**Kick-off: children's gait trainer**

Children's clinics and special schools ask us for a machine that helps a child who can't yet walk to practise walking. It is a wheeled frame with powered legs that move the child's own hips and knees, while a helper steers. We plan 100 a year.

**The child**
- Up to 40 kg.
- Hip to knee 250 to 300 mm, knee to ankle 300 to 330 mm, hips 280 to 320 mm wide. Staff set these by hand, without tools.
- Gets in from the front, with nothing to step over, and can be lifted until the feet hang free.

**Use**
- 40 steps a minute on level indoor floors.
- Four hours between charges at a mean of 90 W. Nominal supply is 25.2 V, so that it shares the chargers of our other devices.
- Either handrail takes 400 N downward.
- Wiped with disinfectant between children.

**Limits**
- Passes a 1,000 mm clear doorway with its wheels turned any way.
- No higher than 1,300 mm, so that the helper sees the child.
- No more than 85 kg empty, for one person to push.

**Safety**
- IEC 60601-1 applies.
- One stop button takes power from every motor, and the child must not drop. Staff must be able to lower the child with no power.
- Wherever the lift closes on a finger, 25 mm stays open.

**Money**
- Factory cost under €11,000, and no more than €15,000 for all tooling.

**Shop and suppliers**
We have machining, sheet work, welding, electronics assembly and a sewing room. Regular suppliers do castings, forgings, extrusions, mouldings, printed parts, springs, gears, coating and heat treatment.

Please come back with a layout, the load cases and a verdict on each point above.

# The design

**What the child asks of the machine**

A 40 kg child weighs 392 N. I take four load cases: the child hanging in the harness, standing on one foot, leaning on a handrail, and being walked.

The height limit decides the layout. A child of 40 kg is about 1.4 m tall, so an overhead hoist can't stay under 1,300 mm. I hold the trunk from behind instead. A carriage with a back plate, belt and shoulder straps slides on two upright rods, under a low header behind the child. The front stays open: two side frames run forward as rails and handrails, with no cross tube at the child's feet.

The hip axis lies 295 mm ahead of the rods, and so 255 mm behind the front caster axes. The child's weight therefore falls inside the wheels.

**A frame that the price allows**

Welded aluminium would be lighter, but steel tube is cheaper and the mass limit leaves room for it. I use 50 x 25 x 2 flat-oval S235, with the long side upright in the handrail. At worst the 400 N acts on the front bend, 425 mm ahead of the brace: 170 N m over 2,560 mm³ gives 66 MPa.

The header is a separate weldment, bolted to the side frames. Its cheeks lie on the columns, and a shim of 1 to 3 mm fills the gap at each rear post, so welding errors don't strain the frame. The hood, tray and carriage cover are 1.5 mm aluminium sheet.

**Lifting, and getting down without power**

A self-locking screw would hold the child well, but would need a crank to bring the child down in a power cut. I choose a winch with a spring-applied brake and a hand release.

Carriage and legs come to about 29 kg by estimate, so with the child the rope carries 69 x 9.81 = 680 N. The gearmotor gives 26 N m, and the rope runs at 25 mm radius: 1,040 N, at 15 mm/s.

All that weight hangs ahead of the rods, which makes about 200 N m. Two ball bushings in each slider, 108 mm apart, share it at roughly 900 N each, against a static rating of 2,800 N. Each 25 mm rod sees at most 100 N m, or 65 MPa.

A proximity switch stops the lift with 25 mm left above the sliders. There the hip is 787 mm up, and even the longest leg setting hangs 27 mm clear of the floor.

Fingers need the same room beside the carriage. With the rods 310 mm from the middle, the sliders would pass the columns at 22 mm, so the rods stand at 307 mm. The hood reaches 34 mm ahead of the rods, since at 27 mm the carriage plug would pass it at 18.5 mm. The rope's lug is 68.5 mm long, since 70 mm would leave only 23.5 mm to the tray.

**Four equal joint drives**

I size the knee at mid-stance. With the leg at 250 and 300 mm and the hips kept level, the knee lies 61 mm off the line from hip to ankle. The full 392 N then needs 24 N m.

For the hip, I estimate the child's leg at 6.4 kg and the machine's at 5.5 kg. Held out level at full length they need about 41 N m, so 20 N m at 30 degrees of swing.

At 40 steps a minute the knee bends about 55 degrees and returns within 1.5 s, which peaks near 115 degrees a second.

A 100 W frameless motor with a 160:1 strain wave set gives 28 N m, 48 N m at peak, and 144 degrees a second. A planetary set of that ratio needs several stages and grows outward toward the child's hands. This drive stands 85 mm out from the joint plate's inner face, and leaves 75 mm to the handrail at the widest hips. Hips and knees share the hub, housings, end shield, rotor shaft, cap and cover, so each of these is made 400 times a year.

A crossed roller bearing carries the link. A 6 mm hardened pin is the hard stop: 48 N m at 38.5 mm is 1,250 N. It acts 4.5 mm off the plate and bends the pin with about 265 MPa. The blow of a rotor that is still turning comes on top, and must be worked out. The pin runs in a closed track in the link, where no finger reaches.

**Legs that grow by hand**

A tube with a row of pin holes is cheap, but sets only in steps, and the leg slides freely while the pin is out. I use threaded rods with a captive nut. The nut carries the weight, a key carries the twist, and a clamp lever takes up the play. The thigh sets from 220 to 340 mm and the shank from 270 to 370 mm. Bronze liners guide the rods. Rods, heads and knee carriers are 7075-T6, since mass on the leg costs hip torque.

Each hip slides on two 20 mm shafts, moved by a handwheel on an M12 screw. The clear width between the thigh rods goes from 254 to 362 mm.

The foot's middle lies 69 mm inboard of the ankle rod, so standing on one foot puts 27 N m sideways into the ankle. Two bushes 22 mm apart take it together with the weight, and the harder pressed one sees 1,230 + 196 = 1,430 N. The ankle is passive: a spring holds a limp foot toes-up in the swing, and the child's weight overcomes it.

**Power and wiring**

A 25.2 V, 20 Ah pack holds 504 Wh, or 5.6 hours at 90 W. One of 15 Ah would last 4.2 hours when new, but fall short once it had lost a twentieth of its capacity. It charges from outside, so no mains enters the machine. Two relays in series feed the drives. The stop button has a contact for each, and also closes the winch brake.

One cable runs from the header to a junction box on the carriage. From there a cable follows each pelvis arm to the hip drive, and a second one goes on to the knee. Loops behind the slide blocks and behind the thighs pay out as the settings change.

**Making a hundred**

At this volume I saw and weld tube, laser and bend sheet, and mill and turn the solid metal parts. Only the drive covers and the rail end caps, 400 of each a year, earn a mould. The junction box, back shell and handrail plugs are printed in nylon. Motors, reducers, bearings, bushings, casters, gearmotor, battery and clamp levers are bought.

**Assembly and service**

Side frames and header are welded, coated and bolted together. The casters follow, then the tray with battery and board, and the winch. The rods are put through the sliders and fixed to the frame, and the carriage is screwed to the sliders. Each leg is built on its hip plate and bolted on as a unit. Harness, hood and covers close the job. A drive's cap has open slots for its cables, so it comes off without unplugging them.

**Check against the brief**

- Child of 40 kg: met by calculation for gearmotor and guides, at 680 of 1,040 N and 900 of 2,800 N. The rope still needs a grade, chosen by its strength at the stopper knot. Walking torque is to be tested with a weighted dummy: a foot 110 mm ahead of the hip can ask 392 x 0.11 = 43 N m of the hip drive, and one 80 mm behind it about 35 N m of the knee drive. The drives give both only as peaks. The mean torque over a step must first be worked out against the rated 28 N m; if it is higher, the winch must carry part of the child or the drives must grow.
- Leg lengths and hip width, by hand: met, at 220 to 340, 270 to 370 and 254 to 362 mm, where 250 to 300, 300 to 330 and 280 to 320 mm are asked. Moving the back plate up or down still needs a key.
- Entry from the front: missed in part. The frame is open, but the arm of each shin cuff crosses in front of the leg, about 240 mm up, so the helper must guide each foot in behind it. Each arm must come off its collar forward, by a hand latch strong enough for the knee drive; swung outward, it would strike the thigh rod.
- Feet hanging free: met, with 27 mm under the longest leg.
- 40 steps a minute: met in speed, 115 of 144 degrees a second. The torque is to be tested, as above.
- Four hours at 90 W and 25.2 V: met, at 5.6 hours with a new pack. Less a fifth of its capacity, it still holds 20 x 25.2 x 0.8 = 403 Wh, or 4.5 hours. The mean draw is to be tested. Whether the other devices' chargers give 29.4 V and fit the 5.5 x 2.1 mm socket is still to be asked.
- Handrail 400 N: met, 66 MPa at the brace against a yield of 235 MPa.
- Wiping: not shown yet. The bare aluminium of arms, back post, drives and legs must be anodised. Then all metal, the pads of coated fabric, plastics, straps and leather sandals are to be tested with the clinics' disinfectants.
- Doorway 1,000 mm: met, 906 mm with all casters turned outward.
- Height 1,300 mm: met, 1,151 mm at the push handle, and 1,245 mm over the shoulder straps with the lift up and the back plate set highest.
- Mass 85 kg: about 70 kg by estimate, to be weighed.
- IEC 60601-1: missed as long as the child hangs on one rope and only the motor currents limit the joints' torque, as set out below. The rest is to be tested.
- Stop and lowering without power: the circuit and the brake provide for both. They are to be tested, and so is the reach to the hand release, up under the header.
- Finger gap of 25 mm: missed. It holds above the sliders, and lug, carriage plug and sliders clear tray, hood and columns by 25 mm. But the rope's lug passes the limit switch at 2 mm, and at the bottom the sliders land on their stop sleeves. The lift is slow and the load cell senses the landing, but these gaps do close. The middle screw on top of the carriage cover also stops 24.5 mm from the drum guard, and must move sideways. Bellows must cover the rods below the sliders, and a geared switch behind the drum guard must replace the one at the lug. The bellows' folded height and the switch's drive are still to be worked out; the lift's whole way is then to be probed for 25 mm.
- Cost and tooling: not costed. Steel tube, one drive design for four joints, and only two moulded pieces serve them. Quotes must be set against the €11,000 and €15,000 before release.

Weak spots that stay open:
- A straight leg at full length, held at 60 degrees, needs about 36 N m. The hip gives that only as a peak, so the controller must bend the knee before it raises the leg so far.
- I estimate that the thigh rod yields where it joins its head at about 500 N sideways on the sole of the longest leg. The side load in use must be worked out, and the joint thickened if it comes near that.
Weak spots that must go:
- The child hangs on one rope. A second one with its own anchors must hold the load if the first breaks, on a wider drum.
- The joints have no torque sensor and no slip clutch, so torque limits rest on the motor currents. Each link needs a torque sensor with its own circuit to open the drive relays and close the winch brake, as the stop button does; its limits are to be set with therapists.

**One rope isn't enough for a child**

The model that follows has no second rope, torque sensors, bellows, geared limit switch, latches for the shin arms or anodising, and the carriage cover's middle screw hasn't moved yet. These hold up its release.

design.py (build123d, millimetres) builds the pieces and their assembly, and ends with product, the parts list, where each made piece names the folder of its shop programs. Its other words: bodies: what moves as one, the first standing still; joins: how the copies of a body hold; joints: a tree, each at 0 in the pose drawn; stops: copies that meet at the end of a range; couples: gears, screws, belts and cables; followers: pushed along until they touch; rolls: how it runs on the floor; springs: their two ends; cables: drawn only; order: each copy with the way it comes from, and how far; show: about six seconds of the product at work; along: threaded on before the wire is fixed; slings: cloth or cord fast to two bodies; carries: the load of its use; yearly: how many are made in a year; spec: the ratings, loads, sizes and flows of such a product; drives: what moves each axis; tools: tool points with their payload. Part 1 of 5:

FILE: design.py
"""Children's gait trainer: a wheeled portal frame, a winched carriage and two powered legs."""

import math
from collections import defaultdict, namedtuple
from contextlib import contextmanager
from functools import cache

from build123d import *


# ---------------------------------------------------------------- standard sizes
PITCH = {3: 0.5, 4: 0.7, 5: 0.8, 6: 1.0, 8: 1.25, 10: 1.5, 12: 1.75}
CORE = {3: 2.5, 4: 3.3, 5: 4.2, 6: 5.0, 8: 6.8, 10: 8.5, 12: 10.2}
CLEAR = {3: 3.4, 4: 4.5, 5: 5.5, 6: 6.6, 8: 9.0, 10: 11.0, 12: 13.0}
COUNTERBORE, SUNK_HEAD, CLINCH_HOLE = {5: 10, 6: 11}, {6: 13.44}, 8.7  # the last for a self-clinching nut M6
DRAFT = 0.5  # degrees, on moulded pieces
PIN_PRESS = 0.02  # a hole is reamed this much under its m6 dowel pin
EDGE = 0.5  # lead-in on bores, spigots and shaft ends

# A turned piece: outside and bore are (first z, (diameter, z where it ends), ...); grooves are (diameter, z, z).
Turned = namedtuple("Turned", "outside bore grooves", defaults=((), ()))
# A bent piece: the axis of its bends, the corners of one face, and the thickness, which lies to the left.
Folded = namedtuple("Folded", "axis path t")


def polar(radius, degrees):
    return radius * math.cos(math.radians(degrees)), radius * math.sin(math.radians(degrees))


def circle_of(diameter, count, first=0):
    return [polar(diameter / 2, first + 360 * k / count) for k in range(count)]


def grid(us, vs):
    return [(u, v) for u in us for v in vs]


def both(size):
    return (-size, size)


# ---------------------------------------------------------------- side frames
OVAL_W, OVAL_H, OVAL_WALL = 50, 25, 2  # flat-oval steel tube
HALF_TRACK, CASTER_Y, RAIL_Z, RAIL_END = 380, (-550, 238), 113, 20
RAIL_TOP, RAIL_UNDER = RAIL_Z + OVAL_H / 2, RAIL_Z - OVAL_H / 2
RAIL_Y = (CASTER_Y[0] - RAIL_END, CASTER_Y[1] + RAIL_END)
COPE_LAND = 5  # a coped tube ends this far from the middle of the round that it sits on
POST_Y, POST_TOP, COLUMN_TOP, COLUMN_CAP_T = 180, 990, 1083.5, 6
BRACE_FOOT_Y, BRACE_LEAN = -472, 31
HANDRAIL_Z, HANDRAIL_Y, HANDRAIL_TIP = 744, -533, 612
HANDRAIL_R = 75  # the tightest bend that the tube takes on edge
BRACE_RISE = HANDRAIL_Z - (OVAL_W - OVAL_H) / 2 - RAIL_TOP
BAY = (OVAL_H / 2, POST_Y - OVAL_H / 2)  # between column and post
STRIP_T, STRIP_H, STRIP_Z, STRIP_HOLES = 4, 20, (148, 814), (35, 145)  # the portal's cheeks stand on the upper strips
PANEL_T, PANEL_Z = 2, (126, 823)
CAP_W, CAP_LOW, CAP_HIGH, CAP_TAIL = 56, -17, 21, 30
CAP_WALL, CAP_FILLET, CAP_HOLE, CAP_RIBS = 2.5, 1, 23, grid(both(8), [1]) + grid(both(14), [-1])
PLUG_W, PLUG_H, PLUG_T, PLUG_SPIGOT = 62, 37, 14, 15
INSERT_L = 36
WHEEL_D, WHEEL_W, WHEEL_GAP, TYRE_T, TRAIL = 75, 16, 34, 6, 24
CASTER_SWIVEL = {(1, 0): 0, (-1, 0): -10, (1, 1): 15, (-1, 1): 55}

# ---------------------------------------------------------------- portal
CHEEK_X, CHEEK_T, CHEEK_Z, CHEEK_FLANGE_X = 357, 5, (824, 1075), 398
SHIM_T, SHIM_W, SHIM_Z = 2, 24, (852, 953)  # the cheek lies on the column; a shim, picked from 1 to 3 thick, fills the gap at the post
CHEEK_REAR = BAY[1] - SHIM_T
CHEEK = Folded("Z", [(CHEEK_FLANGE_X, CHEEK_REAR), (CHEEK_X, CHEEK_REAR, 2 * CHEEK_T), (CHEEK_X, BAY[0], 2 * CHEEK_T), (CHEEK_FLANGE_X, BAY[0])], CHEEK_T)
COLUMN_SCREWS, POST_SCREWS = grid(both(8), (913, 963)), [(0, 870), (0, 935)]
COLUMN_SLEEVE_D, COLUMN_SLEEVE_WALL, RIVET_NUT_D, RIVET_NUT_L = 8, 1, 6, 10
BEAM, BEAM_WALL, BEAM_Y, WINCH_Z, CROSS_Y = 40, 2, 92, 1036, 140
HANDLE_D, HANDLE_WALL, HANDLE_R, HANDLE_FOOT, HANDLE_LEG, SLOPE = 35, 2, 55, (70, 957), 250, 45
HANDLE_X = CHEEK_X + CHEEK_T + HANDLE_D / 2
SKIN, HOOD_FRONT, HOOD_TOP, HOOD_LIP, HOOD_LOW, HOOD_CORNER = 1.5, -34, 1091, 1005, 826, 20
HOOD_GAP, HOOD_SLOT = 1.5, 3  # the hood clears the coated frame by this much a side, and the holes of its lids are this much longer than wide
HOOD_X, HOOD_REAR, SLOPE_Y = HALF_TRACK + OVAL_W / 2 + HOOD_GAP + SKIN, POST_Y + OVAL_H / 2 + SKIN, 98
SLOPE_END = HOOD_TOP - (HOOD_REAR - SLOPE_Y)
SEAM_Y = (HOOD_TOP + SLOPE_Y + HANDLE_FOOT[0] - HANDLE_FOOT[1]) / 2  # the lids part where the handle leaves the slope
SEAM_Z = HOOD_TOP - (SEAM_Y - SLOPE_Y)
HOOD = Folded("Z", [(-HOOD_X, HOOD_REAR - SKIN), (-HOOD_X, HOOD_FRONT, HOOD_CORNER), (HOOD_X, HOOD_FRONT, HOOD_CORNER), (HOOD_X, HOOD_REAR - SKIN)], SKIN)
HOOD_LID = Folded("X", [(SEAM_Y - 0.2, SEAM_Z + 0.2), (SLOPE_Y, HOOD_TOP, 3), (HOOD_FRONT, HOOD_TOP)], SKIN)
BACK_COVER = Folded("X", [(HOOD_REAR, HOOD_LOW), (HOOD_REAR, SLOPE_END, 3), (SEAM_Y + 0.2, SEAM_Z - 0.2)], SKIN)
HOOD_SCREW_Z, BACK_COVER_SCREWS = 978, (842, 960)
FACE_X, FACE_T, STOP_BUTTON_Y = 337, 2, 23
TRAY_X, TRAY_FRONT = 354, BEAM_Y - BEAM / 2 - SKIN
TRAY = Folded("X", [(TRAY_FRONT, WINCH_Z + BEAM / 2), (TRAY_FRONT, CHEEK_Z[0], 3), (HOOD_REAR - 4, CHEEK_Z[0])], SKIN)
TRAY_FLOOR, TRAY_SCREWS_X, TRAY_TAB_X = CHEEK_Z[0] + SKIN, 225, 255
BATTERY, BATTERY_X, STRAP_W = (210, 75, 100), -190, 30
STRAP_FOOT = BATTERY[0] / 2 + 18
BATTERY_PEGS = [(BATTERY_X + x, CROSS_Y + y) for x, y in grid(both(80), both(BATTERY[1] / 2 + 3))]  # standoffs that fence the pack in
BATTERY_STRAP = Folded("Y", [(-STRAP_FOOT - 10, 0), (-BATTERY[0] / 2 - 4, 0, 3), (-BATTERY[0] / 2 - 4, BATTERY[2], 1.5),
                             (BATTERY[0] / 2 + 4, BATTERY[2], 1.5), (BATTERY[0] / 2 + 4, 0, 3), (STRAP_FOOT + 10, 0)], SKIN)
FLOOR_SCREWS_X = (BATTERY_X - STRAP_FOOT, BATTERY_X + STRAP_FOOT, 260)
BOARD_T, MAIN_BOARD, MAIN_BOARD_AT, MAIN_BOARD_HOLES, MAIN_FUSE_PEG = 1.6, (170, 90), (35, 132), grid((-80, 0, 80), both(40)), (-59.5, 30)
STANDOFFS = [(MAIN_BOARD_AT[0] + x, MAIN_BOARD_AT[1] + y) for x, y in MAIN_BOARD_HOLES] + BATTERY_PEGS
MAIN_SOCKETS = {"battery": (-77, 16), "switch": (-50, -2), "stop": (-28, -2), "keypad": (-36, -38), "limit": (-16, -38), "winch": (58, -37), "carriage": (66, 22), "antenna": (-70, -28)}  # on the main board
GLAND_AT, SWITCH_AT, JACK_AT, ANTENNA_AT = (135, 95), (290, 95), (330, 95), (-120, 87)
KEYPAD, KEYS, KEYPAD_HOLE = (130, 40, 1), grid((-45, -15, 15, 45), [0]), 12  # up, down, start and pause, on the slope under the push handle
KEYPAD_AT = Pos(0, (SEAM_Y + HOOD_REAR) / 2, (SEAM_Z + SLOPE_END) / 2) * Rot(-SLOPE, 0, 0)

# ---------------------------------------------------------------- lift
ROD_D, ROD_X, BRACKET_Z, BRACKET_H, SLEEVE_D, SLEEVE_TOP = 25, 307, 222, 43, 32, 365
BRACKET_W, BRACKET_SCREWS, CAP_SEATS = 50, grid(both(19), both(11.5)), (7.5, 7)
BRACKET_REACH, GUIDE_ROD = HALF_TRACK - ROD_X, Turned((BRACKET_Z, (ROD_D, HOOD_LIP)))
BRACKET_SPLIT, COLUMN_CLAMP_T = BRACKET_REACH - (OVAL_W - OVAL_H) / 2, 6
LUG_T, LUG_X, SLEEVE_SCREW_Z = 8, 280, 280
ROPE_D, ROPE_Y = 6, 33
DRUM = Turned((-31, (62, 31), (28, 33), (25.01, 40)), (-31, (14, 40)), [(44, -28, 28)])
DRUM_R, DRUM_KEY, DRUM_KEY_TO = (DRUM.grooves[0][0] + ROPE_D) / 2, 5, 9.3
KNOT_D, KNOT_Z, KNOT_FLOOR, ROPE_HOLE = 17, 19, 9, 6.8  # the rope goes in across the barrel, and its stopper knot lies sunk in a pocket
WINCH_SHAFT_END = KNOT_Z - 10
WINCH_X, WINCH_Y, ROPE_TURNS = 12, ROPE_Y - DRUM_R, 5  # three turns stay on at the bottom of the lift
SPLICE_D, SPLICE_L = 9, 90  # the rope's eye with its tucks
WINCH_PLATE_X, WINCH_PLATE_T, WINCH_PLATE_H, WINCH_D, WINCH_L = 33, 12, 66, 62, 190
WINCH_PLATES_X = both(WINCH_PLATE_X + WINCH_PLATE_T / 2)
GUARD_SCREWS, ROPE_SLOT, ROPE_SLOT_X = (4, 47), (34, 10), -12  # from the drum's middle
WINCH_SCREWS, WINCH_BOLTS, DRUM_BEARING_SEAT = circle_of(50, 4, 45), both(9), 36.98  # bearing 6805 in an N7 seat
BEAM_BOLTS, BEAM_SLEEVE_D, BEAM_SLEEVE_WALL = grid([WINCH_X + x for x in WINCH_PLATES_X], WINCH_BOLTS), 12, 2.5
SLIDER_D, SLIDER_H, SLIDER_FIN, SLIDER_FIN_T, SLIDER_SCREWS = 46, 166, 56, 12, grid([-45], (-60, 0, 60))
BUSHING_D, BUSHING_L, BUSHING_SEAT = 40, 58, 40.04  # LBCR 25, set in retaining compound; each bears 870 N with a child of 40 kg

# ---------------------------------------------------------------- carriage (z from its middle)
CARRIAGE_Z, BOX_X, BOX_H, BOX_FRONT, BOX_BEVEL, WINDOW = 710, 285, 78, -154, (35, 12), (466, 104, 12)
BOX_REAR, BOX_PLATE_T = -SLIDER_D / 2, 10
BOX_INNER = BOX_REAR - BOX_PLATE_T
BOX_OUTLINE = [(BOX_REAR, BOX_H), (BOX_FRONT + BOX_BEVEL[0], BOX_H, 3), (BOX_FRONT, BOX_H - BOX_BEVEL[1], 3),
               (BOX_FRONT, BOX_BEVEL[1] - BOX_H, 3), (BOX_FRONT + BOX_BEVEL[0], -BOX_H, 3), (BOX_REAR, -BOX_H)]
BOX_COVER, BOX_COVER_SCREWS = Folded("X", BOX_OUTLINE, SKIN), grid((-255, 0, 255), [BOX_REAR - BOX_PLATE_T / 2])
END_SCREWS = grid([BOX_REAR - BOX_PLATE_T / 2], both(62))
SHAFT_D, SHAFT_Y, SHAFT_Z, SHAFT_SEAT, SLIDE_BUSH_D, SLIDE_BUSH_L = 20, -105, 53, 4, 24, 32
SHAFTS, SLIDE_SHAFT = grid([SHAFT_Y], both(SHAFT_Z)), Turned((-BOX_X - SHAFT_SEAT, (SHAFT_D, BOX_X + SHAFT_SEAT)))
BLOCK_L, BLOCK_W, BLOCK_H, BLOCK_SCREWS, WIDTH_NUT_SCREWS = 40, 44, 138, grid(both(13), both(22)), circle_of(28, 2)
WIDTH_RANGE, HANDWHEEL_D, HANDWHEEL_T = (-8, 46), 88, 28  # at the narrow stop the thigh cuffs still pass each other
PLATE_X, PLATE_T, ARM_T = 161, 12, 12  # inner face of the joint plates
ARM_X = PLATE_X + PLATE_T
WIDTH_NUT = Turned((-5, (36, 0), (20, BLOCK_L)), (-5, (12, 19), (13, BLOCK_L)))
SCREW_END, SCREW_COLLAR = ARM_X - BLOCK_L + WIDTH_NUT.outside[0] + WIDTH_RANGE[0], ARM_X + WIDTH_RANGE[1]
SCREW_BUSH_SEAT, SCREW_BUSH = 15, Turned((-1.5, (18, 0), (15.03, 10.5)), (-1.5, (12, 10.5)))
WHEEL_SEAT, WHEEL_BORE, WHEEL_FLAT = (BOX_X + 10.7, BOX_X + 28.7), 10, 4
WIDTH_SCREW = Turned((SCREW_END, (12, SCREW_COLLAR), (16, BOX_X + SCREW_BUSH.outside[0]), (11.96, WHEEL_SEAT[0]), (WHEEL_BORE - 0.02, WHEEL_SEAT[1])),
                     (), [(9.4, SCREW_COLLAR - 4, SCREW_COLLAR)])
CENTRE_T, NOSE_Y, NOSE_H, CENTRE_SCREWS, NOSE_SCREWS = 20, -185, 40, both(55), both(26)
ROPE_LUG, ROPE_LUG_T, ROPE_LUG_L, ROPE_LUG_Z, ROPE_LUG_SCREWS = (68.5, 50), 8, 80, -70, grid(both(28), [-50])  # low, so that the rope's eye stays under the drum guard
FINGER_GAP = 25  # between the sliders' tops and the hood when the limit switch meets the rope lug's edge and stops the winch
LIMIT_SWITCH_AT, LIMIT_SWITCH_Y = (-30, HOOD_LIP - FINGER_GAP - SLIDER_H / 2 + ROPE_LUG_Z + ROPE_LUG_T), BOX_REAR + ROPE_LUG[0] + 2
JUNCTION_X, JUNCTION, JUNCTION_WALL, JUNCTION_EARS, SOCKET_Y = 122, (64, 48, 64), 2.5, both(40), 3
PLUG_ELBOW = (22, 26)  # where the cable leaves the carriage plug: rearward, up
JUNCTION_Z, LEAD_HOLE_D, LEAD_HOLE_Z, LEAD_HOLE_Y = BOX_H - JUNCTION[2] / 2, 16, 30, -55

# ---------------------------------------------------------------- back support (z from the carriage's middle)
BACK_POST_W, BACK_POST_T, BACK_POST_TOP, BACK_SCREWS = 50, 12, 215, (120, 160)
BACK_HOLES = range(60, 201, 20)  # the plate, with its harness, goes 60 lower and 40 higher on the post
BACK_W, BACK_Z, BACK_T, BACK_PAD_T, BACK_CORNER, PAD_COVER_T, PAD_ROUND = 230, (-38, 292), 4, 15, 28, 1.5, 2
BACK_Y = NOSE_Y - BACK_POST_T  # rear face of the back plate
SHELL_W, SHELL_Z, SHELL_DEEP, SHELL_WALL, SHELL_SCREWS = 216, (172, 290), 36, 2.5, grid(both(40), [205])
WEBBING, BIGHT_H, BAR_T, BAR_W, TAPE_T = 3, 12, 3, 16, 1.5  # each strap's rear end is turned round a steel bar and sewn back on itself


def bight(at, sewn):
    """The tail and the turn of a strap round its bar, as (along the strap, off the back plate, radius)."""
    top, tail, turn = BIGHT_H, 2 * WEBBING + 0.2, BIGHT_H / 2
    return [(at + BAR_W + 20 + sewn, tail), (at + BAR_W + 20, tail, 8), (at + BAR_W + 8, top, 8), (at, top, turn), (at, 0, turn)]


BELT_BIGHT, SHOULDER_BIGHT, BAR_SCREW = 44, 212, BIGHT_H / 2 + BAR_W / 2
BELT_X, BELT_FRONT, BELT_Z, BELT_H, BELT_SCREWS, BELT_PAD = 155.5, -366, 79, 82, grid([BELT_BIGHT + BAR_SCREW], both(25)), (176, 92, 4)
BELT_LOOP = [(x, BACK_Y + y, *r) for x, y, *r in bight(BELT_BIGHT, 35)]
BELT_POST_Y, BELT_POST_L, BELT_BLOCK, BELT_POST_T, BELT_POST_TOP, BELT_POST_HOLE = -325, 30, (21, -23, 21), 10, 112, (-304, 11)
BELT = Folded("Z", [*BELT_LOOP, (135, BACK_Y, 30), (BELT_X, -235, 40), *[(BELT_X + x, y, *r) for y, x, *r in bight(BELT_POST_Y - BIGHT_H, 20)[::-1]]], WEBBING)
BELT_RING_WIRE, BELT_RING_W, BELT_RING_LEAN, BELT_LEAN, BELT_TAIL_X = 4, 14, -125, 30, 8  # each side of the belt ends in a ring
BELT_RING_PLAY = (BIGHT_H - BELT_RING_WIRE) / 2 - WEBBING  # the pull takes it up
BELT_RING_AT = Pos(BELT_X + BIGHT_H / 2, BELT_POST_Y - BIGHT_H / 2) * Rot(0, 0, BELT_RING_LEAN) * Pos(BELT_RING_PLAY, 0)


def front_belt_path():
    """Across the chest, through both rings, and back over itself to the middle. Each tail lets out 100 before its hook tape reaches the ring."""
    middle, turn = (BELT_RING_AT * Pos(BELT_RING_W, 0)).position - Vector(polar(BELT_RING_PLAY, BELT_LEAN)), BIGHT_H / 2 - WEBBING
    corners = [(middle.X + x, middle.Y + y, turn) for x, y in (polar(turn * math.sqrt(2), BELT_LEAN + side) for side in (45, -45))]
    levels = (BELT_FRONT - WEBBING, BELT_FRONT - WEBBING - TAPE_T)
    bends = [(x - (y - level) / math.tan(math.radians(BELT_LEAN)), level, 45) for (x, y, _), level in zip(corners, levels)]
    half = [bends[0], *corners, bends[1], (BELT_TAIL_X, levels[1])]
    return [(-x, *rest) for x, *rest in half[::-1]] + half


FRONT_BELT = Folded("Z", front_belt_path(), WEBBING)
SHOULDER_X, SHOULDER_W, SHOULDER_SCREWS, SHOULDER_FRONT = 78, 46, grid(both(12), [SHOULDER_BIGHT + BAR_SCREW]), BELT_FRONT + WEBBING + TAPE_T
SHOULDER = Folded("X", [(SHOULDER_FRONT, 50), (SHOULDER_FRONT, 165, 80), (-325, 262, 70), (-232, 305, 30), (BACK_Y, 305, 14),
                        *[(BACK_Y + y, z, *r) for z, y, *r in bight(SHOULDER_BIGHT, 35)[::-1]]], WEBBING)
SHOULDER_TAPE, FLAP_TAPE, BELT_TAPE = (44, 96), (76, 76), (60, 76)  # hook tapes: belts and side straps are faced with loop fabric, and cling where they are drawn tight
SIDE_STRAP_Z, SIDE_STRAP_W, SIDE_SCREW_X = 135, 25, BELT_BIGHT + BAR_SCREW
SIDE_STRAP = Folded("Z", [*BELT_LOOP, (130, BACK_Y, 20), (145, -230, 30), (145, -330, 30), (118, BELT_FRONT, 25), (62, BELT_FRONT)], WEBBING)
CHEST_STRAP_W, BUCKLE, BUCKLE_BAR, CHEST_STRAP_UP = 25, (40, 30, 8), (17, 2), 32
CHEST_STRAP = Folded("Z", [(SHOULDER_X + SHOULDER_W / 2 - 4, 0), (BUCKLE_BAR[0] - 2, 0, 2), (BUCKLE_BAR[0] - 2, 4, 2), (45, 4)], 2)

# ---------------------------------------------------------------- hip and knee drives (z outward from the joint plate's inner face)
JOINT_PLATE_D, LINK_Z, LINK_HUB_D, LINK_BOSS_Z = 88, (-13.5, -1), 46, 4
ROLLER = dict(bore=40, outside=65, z=(4, 14))  # crossed roller bearing CRBH 4010
ROLLER_SHOULDER = ROLLER["z"][1] - 0.04  # both seats are this much shorter than the measured rings, so that the screws nip them
TIE_BOLTS, LINK_SCREWS, FLEX_SCREWS, SPLINE_SCREWS = circle_of(78, 4, 45), circle_of(28, 6), circle_of(28, 6, 30), circle_of(62, 12)
HUB = Turned((1, (15.98, 4), (40, ROLLER_SHOULDER), (46, 16), (38, 17), (15.98, 20)), (1, (5 - PIN_PRESS, 20)))  # only the flexspline's boss is clamped: the flange stays 1 clear of its diaphragm
GEAR_HOUSING = Turned((12, (88, 22), (95, 29)), (12, (65, ROLLER_SHOULDER), (55, 25), (70, 29)))  # its faces are closed with liquid gasket
MOTOR_HOUSING = Turned((29, (92, 61)), (29, (70, 34.5), (19, 37.5), (17.5, 38.5), (21, 43.5), (60.05, 61)), [(68, 39, 57)])
END_SHIELD = Turned((59, (60, 61), (87, 76)), (59, (21, 65), (17.5, 66), (75, 76)))
SHIELD_FACE, CAP_LUG_W, CAP_LUG_ANGLE, CAP_SCREW_Z = END_SHIELD.bore[2][1], 10, 120, 72  # two lugs are left of its rim, between bus plugs and tie bolts, and the cap is screwed to them
ROTOR_SHAFT, ROTOR_FLAT = Turned((25.5, (9.97, 31), (12.01, 43.5), (14, 59.5), (12.01, 69)), (25.5, (6, 64.5), (9, 69))), 4.4
DRIVE_CAP, ENTRY_W = Turned((61, (90, 85)), (61, (87.2, 83.5))), 9  # its cable entries are slots from the rim, so that it goes on over cables that are plugged in
ROTOR_BEARINGS_Z, GEAR_RATIO = (38.5, 59.5), 160
DRIVER_D, DRIVER_Z, DRIVER_HOLES, MOTOR_LEAD_AT, MOTOR_LEAD_HOLE = 73, 72, grid(both(17), both(23)), (-19, -12), 13  # the hole passes the motor's plug
BUS_ROW, MOTOR_ROW, PLUG_MOUTH, PLUG_BACK, PLUG_Z = 16, 14, 9, 17, 76  # the pins of the Micro-Fit sockets; from them to the socket's mouth and to the plug's back
HALL_SOCKET_AT, HALL_MOUTH, HALL_Z, HALL_LEAD_OFF = (-30.3, 8.4), 2.6, 75, 3.5  # a JST SH socket for the lead of the stator's Hall sensors, which runs beside the motor's
PLUG_PEGS = grid(both(5.35), both(BUS_ROW + 4.32)) + [(MOTOR_LEAD_AT[0], MOTOR_ROW - 4.32)]
PLUG_BAYS = [(*both(11.5), way * (BUS_ROW + PLUG_MOUTH), way * DRIVER_D) for way in (1, -1)] + [(-DRIVER_D, MOTOR_LEAD_AT[0] + 6.5, MOTOR_LEAD_AT[1] - 5, MOTOR_ROW - PLUG_MOUTH)]
COVER_W, COVER_R, COVER_Z, COVER_WALL, COVER_ROOF, COVER_SCREW_Z = 100, 24, (22, 68.5), 2.3, 66, 25.5
VENT_D, VENTS, GROMMET_Z = 4, grid([7.5 * k for k in range(-3, 4)], (33, 44, 55)), 75
ELBOW_H, ELBOW_L = 9.5, 14
STOP_PIN_D, STOP_PIN_L, STOP_PIN_R = 6, 20, 38.5
TRACK_W, TRACK_FLOOR, FAN_R, FAN_BEYOND, KNEE_TRACK = 7, -9, 45, 14, -55  # the stop pin runs in a closed track under a fan of the link, out of a finger's reach

# ---------------------------------------------------------------- legs
HIP_Y, HIP_Z, THIGH, SHANK, TOES_UP = -295, 600, 250, 300, 10
HIP_POSE, KNEE_POSE = {1: -8, -1: 25}, {1: 14, -1: 11}  # flexion of the left (+x) and the right leg
HIP_RANGE, KNEE_RANGE, ANKLE_SWING, THIGH_RANGE, SHANK_RANGE = (-20, 60), (0, 90), 20, (-30, 90), (-30, 70)  # the longest leg hangs 27 clear of the floor at the top of the lift
NECK_X, NECK_TOP, ARM_BOLTS, BELT_POST_SCREWS, NECK_HOLE = (-30, 33), 132, grid((-2, 27), (95, 122)), grid([-24], (96, 122)), (109, PLATE_T / 2)
ARM_OUTLINE = [(-83, -35, 4), (-83, 35, 4), (-165, 35, 40), (-205, 22, 40), (-313, 22, 5), (-313, -25, 5), (-258, -25, 20), (-233, -46, 20), (-165, -46, 20), (-140, -35, 20)]
ARM_SLIDE = 5  # each way, in the two slots that set the hip's depth
ARM_CLIP_AT = (-225, 0)
THIGH_ROD_D, THIGH_ROD_Y, THIGH_ROD_X, LAP, LAP_SCREWS, HEAD_ROUND = 25, -40, PLATE_X + LINK_Z[0], 35, (-24, 0, 24), 5
LAP_FLAT, LAP_ROUND, LAP_PLAY, LAP_THREAD = 5.5, 3, 0.2, 11  # the rod stays 18 thick at the lap, and its step is rounded; sunk screws pass the head's tongue into blind threads
LINER_D, LINER_Z, SPIGOT_L, NUT_D, NUT_PITCH, THIGH_LEVER_Z = 27, (-40, 15), 10, 38, 1.5, 8
NUT_GROOVE = (-6.85, -3.15)  # the dog points of two set screws in each length nut run here
THIGH_ROD = Turned((-405, (22, LINER_Z[1] + 2 - THIGH - THIGH_RANGE[0]), (THIGH_ROD_D, LAP)))
THIGH_THREAD, THIGH_KEYWAY = (-405, -262), (THIGH_ROD.outside[0] - 5, THIGH_LEVER_Z - THIGH - THIGH_RANGE[0] + 4)
KEYWAY_DEEP, DOG_D = 2, 4
MARK_D, MARK_DEEP, MARK_PITCH, THIGH_DOT_Z = 2, 0.5, 10, -128  # the lengths are read by rows of dots in the front keyways
THIGH_MARKS = [LINER_Z[1] + 2 - THIGH - length for length in range(THIGH_RANGE[0] + MARK_PITCH, THIGH_RANGE[1] + 1, MARK_PITCH)]
KEY, KEY_L, KEY_DEEP, KNEE_KEY_Z, SHANK_KEY_Z = 5, 32, 3, -18, -205  # keys DIN 6885 A 5 x 5 x 32 carry the twist of knee, thigh cuff and foot into the rods
LINER = Turned((LINER_Z[0] - SPIGOT_L, (LINER_D - 0.05, LINER_Z[1]), (30, LINER_Z[1] + 2)),
               (LINER_Z[0] - SPIGOT_L, (22.06, LINER_Z[1] + 2)), [(24.6, *[LINER_Z[0] + z for z in NUT_GROOVE])])
CARRIER_X, CARRIER_W, CARRIER_ROUND = (-61, -24), 32, 12
THIGH_NUT = Turned((-61, (30, -23), (NUT_D, 0)), (-61, (25, -25), (22, -SPIGOT_L - 0.05), (LINER_D + 0.05, 0)))
SHANK_NUT = Turned((-25, (NUT_D, 0)), (-25, (20, -SPIGOT_L - 0.05), (LINER_D + 0.05, 0)))
FLUTE_D, FLUTES, NUT_SCREW_Z = 7, circle_of(42.6, 10, 18), -SPIGOT_L / 2
SHANK_X, SOCKET_W, SOCKET_Z, SOCKET_ROUND, SOCKET_SCREWS_Z = 154, 34, (-90, -48), 8, (-58, -80)
SHANK_TUBE_D, SHANK_BOSS_D, SHANK_NUT_Z, SHANK_LEVER_Z, LEVER_LUG_W, LEVER_LUG_R = 28, 32, -225, -213, 12, 20
SHANK_SEAT_D, SHANK_SEAT = 25, (SHANK_NUT_Z + 2, SHANK_NUT_Z + 60)  # a bronze liner guides the rod over 70 at every length, and holds its key and its nut
SHANK_LINER = Turned((SHANK_NUT_Z - SPIGOT_L, (LINER_D - 0.05, SHANK_NUT_Z), (SHANK_BOSS_D, SHANK_SEAT[0]), (SHANK_SEAT_D - 0.05, SHANK_SEAT[1])),
                     (SHANK_NUT_Z - SPIGOT_L, (20.06, SHANK_SEAT[1])), [(24.6, *[SHANK_NUT_Z + z for z in NUT_GROOVE])])
SHANK_TUBE = Turned((SHANK_SEAT[0], (2 * LEVER_LUG_R, SHANK_LEVER_Z + 8), (SHANK_TUBE_D, SOCKET_Z[1] - 2)), (SHANK_SEAT[0], (SHANK_SEAT_D, SHANK_SEAT[1] + 0.5), (20.5, SOCKET_Z[1] - 2)))
SHANK_ROD = Turned((-17, (18, 12), (24, 20), (20, 216)), (), [(17.8, 20, 24)])  # z from the ankle pin
SHANK_KEYWAY = (SHANK_ROD.grooves[0][2] + 2, SHANK + SHANK_LEVER_Z + SHANK_RANGE[1] + DOG_D / 2)
SHANK_REAR_KEYWAY = (SHANK + SHANK_KEY_Z + SHANK_RANGE[0] - KEY_L / 2 - 4, SHANK_ROD.outside[-1][1] + KEY)
SHANK_MARKS = [SHANK + SHANK_NUT_Z + SHANK_NUT.outside[0] + length for length in range(SHANK_RANGE[0] + MARK_PITCH, SHANK_RANGE[1] + 1, MARK_PITCH)]
TONGUE_T, FORK_W, FORK_L, FORK_FLOOR, ANKLE_W, ANKLE_Y, ANKLE_TOP = 11.8, 13, 34, -20, 32, (-35, 28), -5
ANKLE_PIN_D, ANKLE_BUSH_D, ANKLE_BUSH_L = 8, 12, 10  # the pin is tight in the rod's tongue, and turns in a bush in each cheek; their ends take the thrust
ANKLE_BUSH_BORE = ANKLE_PIN_D + 0.04  # one mandrel sizes both bushes to this, in line, after they are pressed in
WING_SCREW_Z, WING_SCREW_L = -13, 20  # wound in, it meets the tongue from behind and limits the toes' rise
ANKLE_SLOT, ANKLE_SLOT_AT, ANKLE_SLOT_DEEP = (28, 4), (5, 4.5), 2  # in each side of the block, along the foot plate
# One spring presses its seat on the bore's floor with 147 N. The tongue lifts the seat only at 2.4 N m toes down, and 0.08 N m a degree more
SPRING_Z, SPRING_D, SPRING_WIRE, SPRING_FREE, SPRING_COILS, SPRING_BORE = -16, 15.4, 2.2, 31.8, 5.5, 16  # it works at every step: wire EN 10270-1 DH, ends ground, shot peened
SEAT_Y, SEAT_T, SEAT_STROKE, SPRING_COVER_T, SPRING_COVER_SCREWS = -SHANK_ROD.outside[1][0] / 2, 2, 5.5, 3, grid(both(12), [SPRING_Z])
SPRING_L = SEAT_Y - SEAT_T - ANKLE_Y[0]
SPRING_SEAT = Turned((0, (SPRING_BORE - 0.2, SEAT_T), (SPRING_D - 2 * SPRING_WIRE - 0.6, SEAT_T + SPRING_L - SEAT_STROKE)))
FOOT_Z, FOOT_PLATE_T, SOLE_T, BED_T, INSOLE_T, FOOT_X, FOOT_W, FOOT_Y = -33, 5, 4, 8, 2, -69, 86, (-150, 52)
FOOT_SCREWS = grid(both(12), (-13, 23))
HEEL = Folded("Z", [(-FOOT_W / 2, -25), (-FOOT_W / 2, FOOT_Y[1], 36), (FOOT_W / 2, FOOT_Y[1], 36), (FOOT_W / 2, -25)], 3)
# Each sandal strap is fixed on one side, and closes over a hook tab that stands on the other
# Toe strap, toe tab and two heel ties turn in on the foot plate, each under a steel bar that is screwed to it; the instep straps are stitched through to the ties
SANDAL_BAR, SANDAL_BAR_X, SANDAL_LIP, SANDAL_HOLES, SOLE_HOLE = (16, 38, 4), 28, 18, both(11), 9
TOE_STRAP = Folded("Y", [(-FOOT_W / 2 - WEBBING, 10), (-FOOT_W / 2 - WEBBING, 53, 35), (FOOT_W / 2, 53, 35), (FOOT_W / 2, WEBBING, WEBBING), (SANDAL_LIP, WEBBING)], WEBBING)
TOE_TAB = Folded("Y", [(-SANDAL_LIP, WEBBING), (-FOOT_W / 2, WEBBING, WEBBING), (-FOOT_W / 2, 50, 32), (-5, 50)], WEBBING)
HEEL_TIE = Folded("Y", [(SANDAL_LIP, 0), (FOOT_W / 2, 0, 2 * WEBBING), (FOOT_W / 2, 50)], WEBBING)
INSTEP_STRAP = Folded("Y", [(-FOOT_W / 2 - 5, 20), (-FOOT_W / 2 - 5, 90, 42), (FOOT_W / 2 + 3, 90, 42), (FOOT_W / 2 + 3, 0)], 3)
INSTEP_TAB = Folded("Y", [(-FOOT_W / 2 - 3, 0), (-FOOT_W / 2 - 3, 88, 40), (-2, 88)], 2)
HEEL_H, TOE_STRAP_Y, TOE_STRAP_W, INSTEP_AT, INSTEP_W, INSTEP_LEAN = 62, -98, 50, (10, 18), 42, 35
HEEL_TIE_Y, HEEL_TIE_W, TOE_ROUND, TOE_GUARD_H, TOE_GUARD_Y = -5, 38, 18, 24, TOE_STRAP_Y - TOE_STRAP_W / 2 - 1
TOE_GUARD = Folded("Z", [(FOOT_W / 2, TOE_GUARD_Y), (FOOT_W / 2, FOOT_Y[0], TOE_ROUND), (-FOOT_W / 2, FOOT_Y[0], TOE_ROUND), (-FOOT_W / 2, TOE_GUARD_Y)], HEEL.t)
SANDAL_SCREWS = grid([FOOT_X + x for x in both(SANDAL_BAR_X)], [y + off for y in (TOE_STRAP_Y, HEEL_TIE_Y) for off in SANDAL_HOLES])

# ---------------------------------------------------------------- cuffs
COLLAR_H, COLLAR_FACE_X, COLLAR_SCREWS, COLLAR_SLIT, COLLAR_EAR, COLLAR_LEVER = 30, 127.5, (-19, 14), (-0.5, 1), 6, 13
COLLAR_SCREW_L, COLLAR_SLEEVE_L = 30, 10  # the shank collar's wing screw stands on a sleeve; it lies behind the tube, where the thigh rod passes it
THIGH_COLLAR_Z, SHANK_COLLAR_Z, SHIN_KNOB_Z, CUFF_ARM_T, CUFF_ARM_H, CUFF_SLOT = -100, -133, -97, 8, 26, (52, 95)
CUFF_ARM_R, CUFF_SPACER_D, STUD_D = 20, 14, 6  # a stud, flush with the shell's inner face, passes a spacer in the band and the arm's slot
BAND_T, BAND_W, SHELL_T, LINING_T, PAD_T, CUFF_FLAT, RING_WIRE, RING_GAP = 2, 65, 2, 6, 4, 12, 3, 2
TAIL_TURN, BAND_TAPE_T, BAND_TAPE_W, BAND_TAPE_RUN = 45, 1, 60, 16  # both tails of a band reach round to the shell; let out, they close a thigh of 450 and a calf of 410
# The thigh shell ends 52 above the knee of the shortest thigh, clear of the calf at full flexion; the lower band only clings to it, and is set higher there
THIGH_CUFF, THIGH_CUFF_R, THIGH_BANDS_Z, THIGH_SHELL_Z, THIGH_PAD_Z = (64, -2), 50, (-95, -180), (-168, -58), (-210, -42)
THIGH_KNOBS_Z, THIGH_SLOT, THIGH_KEY_TO = [THIGH_BANDS_Z[0] + z for z in both(20)], (40, 66), 14.8  # two knobs behind the upper band
SHIN_KEY_L, SHIN_KEY_DEEP, SHIN_KEY_TO = 28, 2.5, 16.8  # a key DIN 6885 A 5 x 5 x 28 under the shank collar carries the cuff's twist; the tube has a seat on each side, for either leg
SHANK_CUFF, SHANK_CUFF_R, SHANK_BAND_Z, SHIN_SHELL_Z, SHIN_PAD_Z, CALF_PAD_Z = (68, -2), 46, -106, (-140, -72), (-160, -58), (-195, -62)


def tail_end(r):
    """The last corner and the tip of a band's tail, so far from the limb's middle."""
    reach = (r - CUFF_FLAT) * math.tan(math.radians(TAIL_TURN / 2))
    x, y = polar(reach + 2, 90 + TAIL_TURN)
    return [(r, CUFF_FLAT + reach, r - CUFF_FLAT), (r + x, CUFF_FLAT + reach + y)]


def band_path(r):
    """Round a limb; each end turns back through the strap ring, and the hook tape at its tip clings to the band's loop face."""
    loop, outer = 4 * BAND_T, r + 2 * BAND_T + BAND_TAPE_T
    end = [(RING_GAP / 2, -r, loop / 2), (RING_GAP / 2, -r - loop, loop / 2), (outer, -r - loop, outer - CUFF_FLAT), *tail_end(outer)]
    return [(-x, *rest) for x, *rest in end[::-1]] + [(x * r, y * r, r - CUFF_FLAT) for x, y in ((-1, -1), (-1, 1), (1, 1), (1, -1))] + end


def trough_path(r, turn, tail):
    """Round the back of a limb: each side turns by so many degrees, then runs on straight."""
    reach = (r - CUFF_FLAT) * math.tan(math.radians(turn / 2))
    end = polar(reach + tail, -turn)
    return [(-CUFF_FLAT - reach - end[0], r + end[1]), (-CUFF_FLAT - reach, r, r - CUFF_FLAT), (CUFF_FLAT + reach, r, r - CUFF_FLAT), (CUFF_FLAT + reach + end[0], r + end[1])]


THIGH_BAND, SHANK_BAND = Folded("Z", band_path(THIGH_CUFF_R), BAND_T), Folded("Z", band_path(SHANK_CUFF_R), BAND_T)
THIGH_SHELL, SHIN_SHELL = Folded("Z", trough_path(THIGH_CUFF_R - SHELL_T, 32, 9), SHELL_T), Folded("Z", trough_path(SHANK_CUFF_R - SHELL_T, 32, 9), SHELL_T)
THIGH_LINING, SHIN_PAD = Folded("Z", trough_path(THIGH_CUFF_R - SHELL_T - LINING_T, 90, 14), LINING_T), Folded("Z", trough_path(SHANK_CUFF_R - SHELL_T - LINING_T, 90, 14), LINING_T)
THIGH_PAD, CALF_PAD = Folded("Z", trough_path(THIGH_CUFF_R - PAD_T, 90, 8), PAD_T), Folded("Z", trough_path(SHANK_CUFF_R - PAD_T, 90, 8), PAD_T)
THIGH_ARM_Y, SHIN_ARM_Y = THIGH_CUFF[1] + THIGH_CUFF_R + BAND_T + CUFF_ARM_T, SHANK_CUFF[1] - SHANK_CUFF_R - BAND_T - CUFF_ARM_T
THIGH_ARM = Folded("Z", [(COLLAR_FACE_X, THIGH_ROD_Y - 27), (COLLAR_FACE_X, THIGH_ARM_Y, CUFF_ARM_R), (THIGH_SLOT[0] - 13, THIGH_ARM_Y)], CUFF_ARM_T)
SHIN_ARM = Folded("Z", [(CUFF_SLOT[0] - 13, SHIN_ARM_Y), (COLLAR_FACE_X, SHIN_ARM_Y, CUFF_ARM_R), (COLLAR_FACE_X, 23)], CUFF_ARM_T)


# ================================================================ sketches and features
PLANES = {"X": (Plane.YZ, 1), "Y": (Plane.XZ, -1), "Z": (Plane.XY, 1)}  # sketched in (y, z), (x, z) and (x, y)
CUT = Mode.SUBTRACT


def outline(corners):
    """A closed sketch through corners (u, v) or (u, v, radius)."""
    spots, turns = [Vector(*c[:2]) for c in corners], []
    for k, (spot, corner) in enumerate(zip(spots, corners)):
        back, on = (spots[k - 1] - spot).normalized(), (spots[(k + 1) % len(spots)] - spot).normalized()
        radius, half = corner[2] if len(corner) > 2 else 0, math.radians(back.get_angle(on)) / 2
        reach = radius / math.tan(half)
        turns.append((spot + back * reach, spot + (back + on).normalized() * (radius / math.sin(half) - radius), spot + on * reach) if radius else (spot, spot))
    with BuildSketch() as sketch:
        with BuildLine():
            for before, turn in zip(turns[-1:] + turns, turns):
                if (turn[0] - before[-1]).length > 1e-6:
                    Line(before[-1], turn[0])
                if len(turn) == 3:
                    ThreePointArc(*turn)
        make_face()
    return sketch.sketch


def rectangle(u0, u1, v0, v1, radius=0):
    return outline([(u0, v0, radius), (u1, v0, radius), (u1, v1, radius), (u0, v1, radius)])


def oval(wide, high, at=(0, 0)):
    return rectangle(at[0] - wide / 2, at[0] + wide / 2, at[1] - high / 2, at[1] + high / 2, min(wide, high) / 2)


def discs(diameter, spots=((0, 0),)):
    with BuildSketch() as sketch:
        with Locations(*spots):
            Circle(diameter / 2)
    return sketch.sketch


def hexagon(across):
    return outline(circle_of(across / math.cos(math.pi / 6), 6))


def tube_section(wide, high, wall, radius):
    with BuildSketch() as sketch:
        add(rectangle(-wide / 2, wide / 2, -high / 2, high / 2, radius))
        add(rectangle(wall - wide / 2, wide / 2 - wall, wall - high / 2, high / 2 - wall, radius - wall), mode=CUT)
    return sketch.sketch


def pad(sketch, axis, start, end, mode=Mode.ADD):
    """Extrudes a sketch along an axis, between two coordinates."""
    plane, sign = PLANES[axis]
    extrude(plane.offset(sign * min(start, end)) * sketch, amount=abs(end - start), dir=plane.z_dir * sign, mode=mode)


def holes(diameter, spots, axis, start, end):
    pad(discs(diameter, spots), axis, start, end, CUT)


def tapped(size, spots, axis, face, depth):
    """Blind threads from a face, toward the sign of depth; the core runs three pitches further."""
    holes(size, spots, axis, face, face + depth)
    holes(CORE[size], spots, axis, face, face + depth + math.copysign(3 * PITCH[size], depth))


def lead_in(diameter, spots, axis, face, way):
    """Chamfers the mouths of bores that run from a face toward way."""
    plane, sign = PLANES[axis]
    for spot in spots:
        mouth = Plane(plane.offset(sign * face).from_local_coords(spot), z_dir=plane.z_dir * sign * way)
        add(Solid.make_cone(diameter / 2 + EDGE, diameter / 2, EDGE, mouth), mode=CUT)


def countersinks(diameter, spots, axis, face, way):
    """Cones of 90 degrees, so wide at a face."""
    plane, sign = PLANES[axis]
    for spot in spots:
        mouth = Plane(plane.offset(sign * face).from_local_coords(spot), z_dir=plane.z_dir * sign * way)
        add(Solid.make_cone(diameter / 2, 1, diameter / 2 - 1, mouth), mode=CUT)


def stepped(steps, inside=False, open_end=True):
    """The (r, z) corners of a turned face, with a lead-in on each outer corner."""
    z, radii, corners = steps[0], [d / 2 for d, _ in steps[1:]], []
    way, beyond = (-1, 1000) if inside else (1, 0)
    for k, (diameter, end) in enumerate(steps[1:]):
        r, before, after = diameter / 2, radii[k - 1] if k else beyond, radii[k + 1] if k + 1 < len(radii) else beyond * open_end
        first, last = (min(EDGE, (r - other) * way / 2.5, (end - z) / 3) for other in (before, after))
        corners += [(r - way * first, z), (r, z + first)] if first > 0.1 else [(r, z)]
        corners += [(r, end - last), (r - way * last, end)] if last > 0.1 else [(r, end)]
        z = end
    return corners


def spin(corners, mode=Mode.ADD):
    """Revolves the (r, z) corners of a closed profile about z."""
    revolve(Plane.XZ * outline(corners), Axis.Z, mode=mode)


def turn(piece):
    outside = stepped(piece.outside)
    spin([(0, outside[0][1]), *outside, (0, outside[-1][1])])
    if piece.bore:
        bore = stepped(piece.bore, True, piece.bore[-1][1] == piece.outside[-1][1])
        spin([(0, bore[0][1]), *bore, (0, bore[-1][1])], CUT)
    for diameter, start, end in piece.grooves:
        spin([(diameter / 2, start), (100, start), (100, end), (diameter / 2, end)], CUT)


def fold(sheet, start, end):
    """Extrudes the section of a bent sheet along the axis of its bends."""
    spots, other = [Vector(*c[:2]) for c in sheet.path], []
    ways = [(b - a).normalized() for a, b in zip(spots, spots[1:])]
    for spot, corner, before, after in zip(spots, sheet.path, ways[:1] + ways, ways + ways[-1:]):
        left = Vector(-before.Y - after.Y, before.X + after.X) / (1 + before.dot(after))
        radius = corner[2] - math.copysign(sheet.t, before.cross(after).Z) if len(corner) > 2 else 0
        other.append(((spot + left * sheet.t).X, (spot + left * sheet.t).Y, radius))
    pad(outline(list(sheet.path) + other[::-1]), sheet.axis, start, end)


def round_tips(part, sheet, radius):
    """Rounds the four corners of a bent strip."""
    plane = PLANES[sheet.axis][0]
    tips = [Vector(*sheet.path[k][:2]) for k in (0, -1)]
    flat = lambda e: Vector(plane.to_local_coords(e.center()).X, plane.to_local_coords(e.center()).Y)
    fillet([e for e in part.edges() if abs(e.length - sheet.t) < 1e-4 and any((flat(e) - tip).length < sheet.t * 0.51 for tip in tips)], radius)


def ring(bore, outside, start, end):
    with BuildPart() as part:
        turn(Turned((start, (outside, end)), (start, (bore, end)) if bore else ()))
    return part.part


def plain_ring(bore, outside, start, end):
    with BuildPart() as part:
        pad(discs(outside), "Z", start, end)
        holes(bore, [(0, 0)], "Z", start, end)
    return part.part


def mirrored(shape):
    with BuildPart() as part:
        add(shape)
        mirror(about=Plane.YZ, mode=Mode.REPLACE)
    return part.part


ORIGIN = [(0, 0)]


# ================================================================ side frames (x from the frame's own plane)
def frame_tube(wide=OVAL_W, high=OVAL_H):
    return tube_section(wide, high, OVAL_WALL, OVAL_H / 2)


def make_base_rail():
    with BuildPart() as part:
        pad(frame_tube(), "Y", *RAIL_Y)
        holes(CLEAR[12], grid([0], CASTER_Y), "Z", -OVAL_H, 0)
        holes(5, [(0, BRACE_FOOT_Y)], "Z", 0, OVAL_H)  # vents the brace
    return part.part


def upright(top):
    pad(frame_tube(), "Z", RAIL_Z + COPE_LAND, top)
    pad(oval(OVAL_W, OVAL_H, (0, RAIL_Z)), "Y", -OVAL_H, OVAL_H, CUT)


def make_column():
    with BuildPart() as part:
        upright(COLUMN_TOP)
        holes(COLUMN_SLEEVE_D + 0.2, COLUMN_SCREWS, "Y", -OVAL_H, OVAL_H)
    return part.part


def make_column_sleeve():
    """Keeps the portal's screws from crushing the column."""
    return plain_ring(COLUMN_SLEEVE_D - 2 * COLUMN_SLEEVE_WALL, COLUMN_SLEEVE_D, 0, OVAL_H)


def make_post():
    with BuildPart() as part:
        upright(POST_TOP)
        holes(CLEAR[5], POST_SCREWS, "Y", -OVAL_H, 0)
        holes(11, POST_SCREWS, "Y", 0, OVAL_H)  # the screw heads pass through to the far wall
        holes(RIVET_NUT_D, grid([0], BACK_COVER_SCREWS), "Y", 0, OVAL_H)
        holes(RIVET_NUT_D, [(0, HOOD_SCREW_Z)], "X", -OVAL_W, OVAL_W)
    return part.part

def make_brace():
    level = Plane.XY.rotated((BRACE_LEAN, 0, 0))
    with BuildPart() as part:
        pad(frame_tube(OVAL_H, OVAL_W), "Z", -OVAL_W, 2 * BRACE_RISE)
        split(bisect_by=level, keep=Keep.TOP)
        split(bisect_by=level.offset(BRACE_RISE - COPE_LAND), keep=Keep.BOTTOM)
        with Locations(level.location * Pos(0, BRACE_RISE * math.tan(math.radians(BRACE_LEAN)), BRACE_RISE) * Rot(90, 0, 0)):
            Cylinder(OVAL_H / 2, 4 * OVAL_W, mode=CUT)
    return part.part


def make_handrail():
    with BuildPart() as part:
        with BuildLine() as path:
            FilletPolyline((0, -OVAL_H / 2, HANDRAIL_Z), (0, HANDRAIL_Y, HANDRAIL_Z), (0, HANDRAIL_Y, HANDRAIL_TIP), radius=HANDRAIL_R)
        sweep(Plane.XZ.offset(OVAL_H / 2) * Pos(0, HANDRAIL_Z) * frame_tube(OVAL_H, OVAL_W), path.wire())
    return part.part


def make_column_cap():
    with BuildPart() as part:
        pad(oval(OVAL_W - 2, OVAL_H - 2), "Z", 0, COLUMN_CAP_T)
        holes(5, ORIGIN, "Z", 0, COLUMN_CAP_T)
    return part.part


def make_panel_strip():
    with BuildPart() as part:
        pad(rectangle(*BAY, -STRIP_H / 2, STRIP_H / 2), "X", -STRIP_T / 2, STRIP_T / 2)
        holes(4, grid(STRIP_HOLES, [0]), "X", -STRIP_T, STRIP_T)
    return part.part


def make_side_panel():
    front, rear, notch = BAY[0] + 0.5, BAY[1] - 0.5, BRACKET_W / 2 + 1
    with BuildPart() as part:
        pad(outline([(front, PANEL_Z[0], 3), (rear, PANEL_Z[0], 3), (rear, PANEL_Z[1], 3), (front, PANEL_Z[1], 3), (front, BRACKET_Z + BRACKET_H + 1, 1),
                     (notch, BRACKET_Z + BRACKET_H + 1, 1), (notch, BRACKET_Z - 1, 1), (front, BRACKET_Z - 1, 1)]), "X", -PANEL_T / 2, PANEL_T / 2)
        holes(CLEAR[4], grid(STRIP_HOLES, STRIP_Z), "X", -PANEL_T, PANEL_T)
    return part.part


def make_caster_insert():
    with BuildPart() as part:
        pad(oval(OVAL_W - 2 * OVAL_WALL - 0.6, OVAL_H - 2 * OVAL_WALL - 0.4), "Y", -INSERT_L / 2, INSERT_L / 2)
        holes(12, ORIGIN, "Z", -OVAL_H, OVAL_H)
    return part.part


def cap_outline(inset=0):
    half, low, eave, ridge = CAP_W / 2 - inset, CAP_LOW + inset, CAP_HIGH - 8 - inset / 3, CAP_HIGH + 1 - inset
    return outline([(-half, low, 6 - inset), (half, low, 6 - inset), (half, eave - inset / 3, 10 - inset), (0, ridge, 40 - inset), (-half, eave - inset / 3, 10 - inset)])


def corner_cap_hollow():
    """The room for the rail, between four ribs."""
    mouth, deep = Plane.XZ.offset(-CAP_TAIL), CAP_TAIL + RAIL_END + CAP_FILLET
    with BuildPart() as part:
        extrude(mouth * cap_outline(CAP_WALL), amount=deep, taper=DRAFT)
        fillet(part.faces().sort_by(Axis.Y)[0].edges(), CAP_FILLET)
        for x, way in CAP_RIBS:
            extrude(mouth * rectangle(x - 0.5, x + 0.5, *sorted([way * (OVAL_H / 2 + 0.45), way * OVAL_H])), amount=deep, taper=-DRAFT, mode=CUT)
    return part.part


def make_corner_cap():
    with BuildPart() as part:
        extrude(Plane.XZ.offset(-CAP_TAIL) * cap_outline(), amount=CAP_TAIL + RAIL_END + CAP_FILLET + CAP_WALL, taper=DRAFT)
        fillet(part.faces().sort_by(Axis.Y)[0].edges(), 3.5)
        add(corner_cap_hollow(), mode=CUT)
        holes(CAP_HOLE, ORIGIN, "Z", CAP_LOW, 0)
    return part.part


def make_handrail_plug():
    with BuildPart() as part:
        pad(oval(PLUG_H, PLUG_W), "Z", -PLUG_T, 0)
        fillet(part.faces().sort_by(Axis.Z)[0].edges(), 8)
        fillet(part.faces().sort_by(Axis.Z)[-1].edges(), 4)
        pad(oval(OVAL_H - 2 * OVAL_WALL - 0.2, OVAL_W - 2 * OVAL_WALL - 0.2), "Z", 0, PLUG_SPIGOT)
        chamfer(part.faces().sort_by(Axis.Z)[-1].edges(), 1)
        pad(oval(OVAL_H - 10, OVAL_W - 10), "Z", 4 - PLUG_T, PLUG_SPIGOT, CUT)
    return part.part


def make_caster_stem():
    with BuildPart() as part:
        pad(discs(20), "Z", RAIL_UNDER - 8.5, RAIL_UNDER)
        pad(discs(12), "Z", RAIL_UNDER - 30, RAIL_UNDER + 20)  # stem M12 x 20
        pad(hexagon(32), "Z", RAIL_UNDER - 11, RAIL_UNDER - 5)  # lies free under the corner cap, for a flat spanner
    return part.part


def make_caster_fork():
    top, axle = RAIL_UNDER - 11, WHEEL_D / 2
    with BuildPart() as part:
        pad(outline([(-16, top - 8), (-15, axle + 14, 14), (TRAIL - 6, axle - 14, 10), (TRAIL + 22, axle - 6, 14), (TRAIL + 22, top - 14, 12), (14, top - 8)]), "X", 0.5 - WHEEL_GAP / 2, WHEEL_GAP / 2 - 0.5)
        spin([(0, top - 14), (16, top - 14), (19, top - 8, 3), (19, top, 2), (0, top)])
        holes(12.1, ORIGIN, "Z", RAIL_UNDER - 31, top)
        holes(8.1, [(TRAIL, axle)], "X", -WHEEL_GAP, WHEEL_GAP)
    return part.part


def make_caster_pedal():
    top = RAIL_UNDER - 11
    with BuildPart() as part:
        pad(outline([(TRAIL + 22, top - 38), (TRAIL + 48, top - 42, 1), (TRAIL + 48, top - 38, 1), (TRAIL + 26, top - 32), (TRAIL + 26, top - 8, 3), (TRAIL + 22, top - 8)]), "X", -12, 12)
    return part.part


def make_caster_wheels():
    r, inner, outer = WHEEL_D / 2 - TYRE_T, WHEEL_GAP / 2, WHEEL_GAP / 2 + WHEEL_W
    half = [(4, inner), (r, inner), (r, outer, 1.5), (10, outer + 1), (0, outer + 1)]
    with BuildPart() as part:
        spin([(u, -v, *c) for u, v, *c in half[::-1]] + half)
    return part.part


def make_caster_tyre():
    with BuildPart() as part:
        spin([(WHEEL_D / 2 - TYRE_T, 0), (WHEEL_D / 2, 0, 5), (WHEEL_D / 2, WHEEL_W - 1, 5), (WHEEL_D / 2 - TYRE_T, WHEEL_W - 1)])
    return part.part


def make_caster_hub_cap():
    with BuildPart() as part:
        spin([(0, 0), (10, 0), (10, 2, 1.5), (0, 2.5)])
    return part.part


# ================================================================ portal
@cache
def make_left_cheek():
    fall = 15  # the top edge follows the hood's slope, and stops this far short of the cheek's rear and above the hood's lip
    with BuildPart() as part:
        fold(CHEEK, *CHEEK_Z)
        pad(outline([(SLOPE_Y, CHEEK_Z[1]), (CHEEK_REAR - fall, HOOD_LIP + fall), (CHEEK_REAR - fall, HOOD_LIP, 3), (POST_Y, HOOD_LIP), (POST_Y, HOOD_TOP), (SLOPE_Y, HOOD_TOP)]), "X", CHEEK_X, CHEEK_FLANGE_X, CUT)
        holes(5, [(HALF_TRACK + x, z) for x, z in COLUMN_SCREWS], "Y", BAY[0], BAY[0] + CHEEK_T)
        holes(5, [(HALF_TRACK + x, z) for x, z in POST_SCREWS], "Y", CHEEK_REAR - CHEEK_T, CHEEK_REAR)
    return part.part


def make_right_cheek():
    return mirrored(make_left_cheek())


def make_portal_shim():
    with BuildPart() as part:
        pad(rectangle(*both(SHIM_W / 2), *SHIM_Z, 3), "Y", CHEEK_REAR, BAY[1])
        holes(CLEAR[6], POST_SCREWS, "Y", CHEEK_REAR, BAY[1])
    return part.part


def make_top_beam():
    with BuildPart() as part:
        pad(tube_section(BEAM, BEAM, BEAM_WALL, 4), "X", -CHEEK_X, CHEEK_X)
        holes(BEAM_SLEEVE_D + 0.2, BEAM_BOLTS, "Y", -BEAM, BEAM)
        holes(RIVET_NUT_D, grid(both(TRAY_SCREWS_X), [0]), "Y", -BEAM, 0)
    return part.part


def make_beam_sleeve():
    """Keeps the winch bolts from crushing the beam."""
    return plain_ring(BEAM_SLEEVE_D - 2 * BEAM_SLEEVE_WALL, BEAM_SLEEVE_D, 0, BEAM)


def make_cross_member():
    with BuildPart() as part:
        pad(tube_section(BEAM, BEAM, BEAM_WALL, 4), "X", -CHEEK_X - 3 * CHEEK_T, CHEEK_X + 3 * CHEEK_T)
        holes(RIVET_NUT_D, grid(FLOOR_SCREWS_X, [0]), "Z", 0, BEAM)
    return part.part


def make_rod_lug():
    front = HOOD_FRONT + 4
    with BuildPart() as part:
        pad(outline([(LUG_X, front, 4), (ROD_X + 25, front, 8), (ROD_X + 38, 24, 6), (CHEEK_X, 24), (CHEEK_X, 66), (ROD_X + 15, 66, 10), (LUG_X, 0, 10)]), "Z", -LUG_T / 2, LUG_T / 2)
        holes(CLEAR[10], [(ROD_X, 0)], "Z", -LUG_T, LUG_T)
    return part.part


def make_push_handle():
    with BuildPart() as part:
        with BuildLine() as path:
            FilletPolyline((-HANDLE_X, 0, 0), (-HANDLE_X, 0, HANDLE_LEG), (HANDLE_X, 0, HANDLE_LEG), (HANDLE_X, 0, 0), radius=HANDLE_R)
        with BuildSketch():
            with Locations((-HANDLE_X, 0)):
                Circle(HANDLE_D / 2)
                Circle(HANDLE_D / 2 - HANDLE_WALL, mode=CUT)
        sweep(path=path.wire())
    return part.part


def handle_notches():
    with Locations(*[Pos(x, SEAM_Y, SEAM_Z) * Rot(-SLOPE, 0, 0) for x in both(HANDLE_X)]):
        Cylinder(HANDLE_D / 2 + 1.5, 10, mode=CUT)
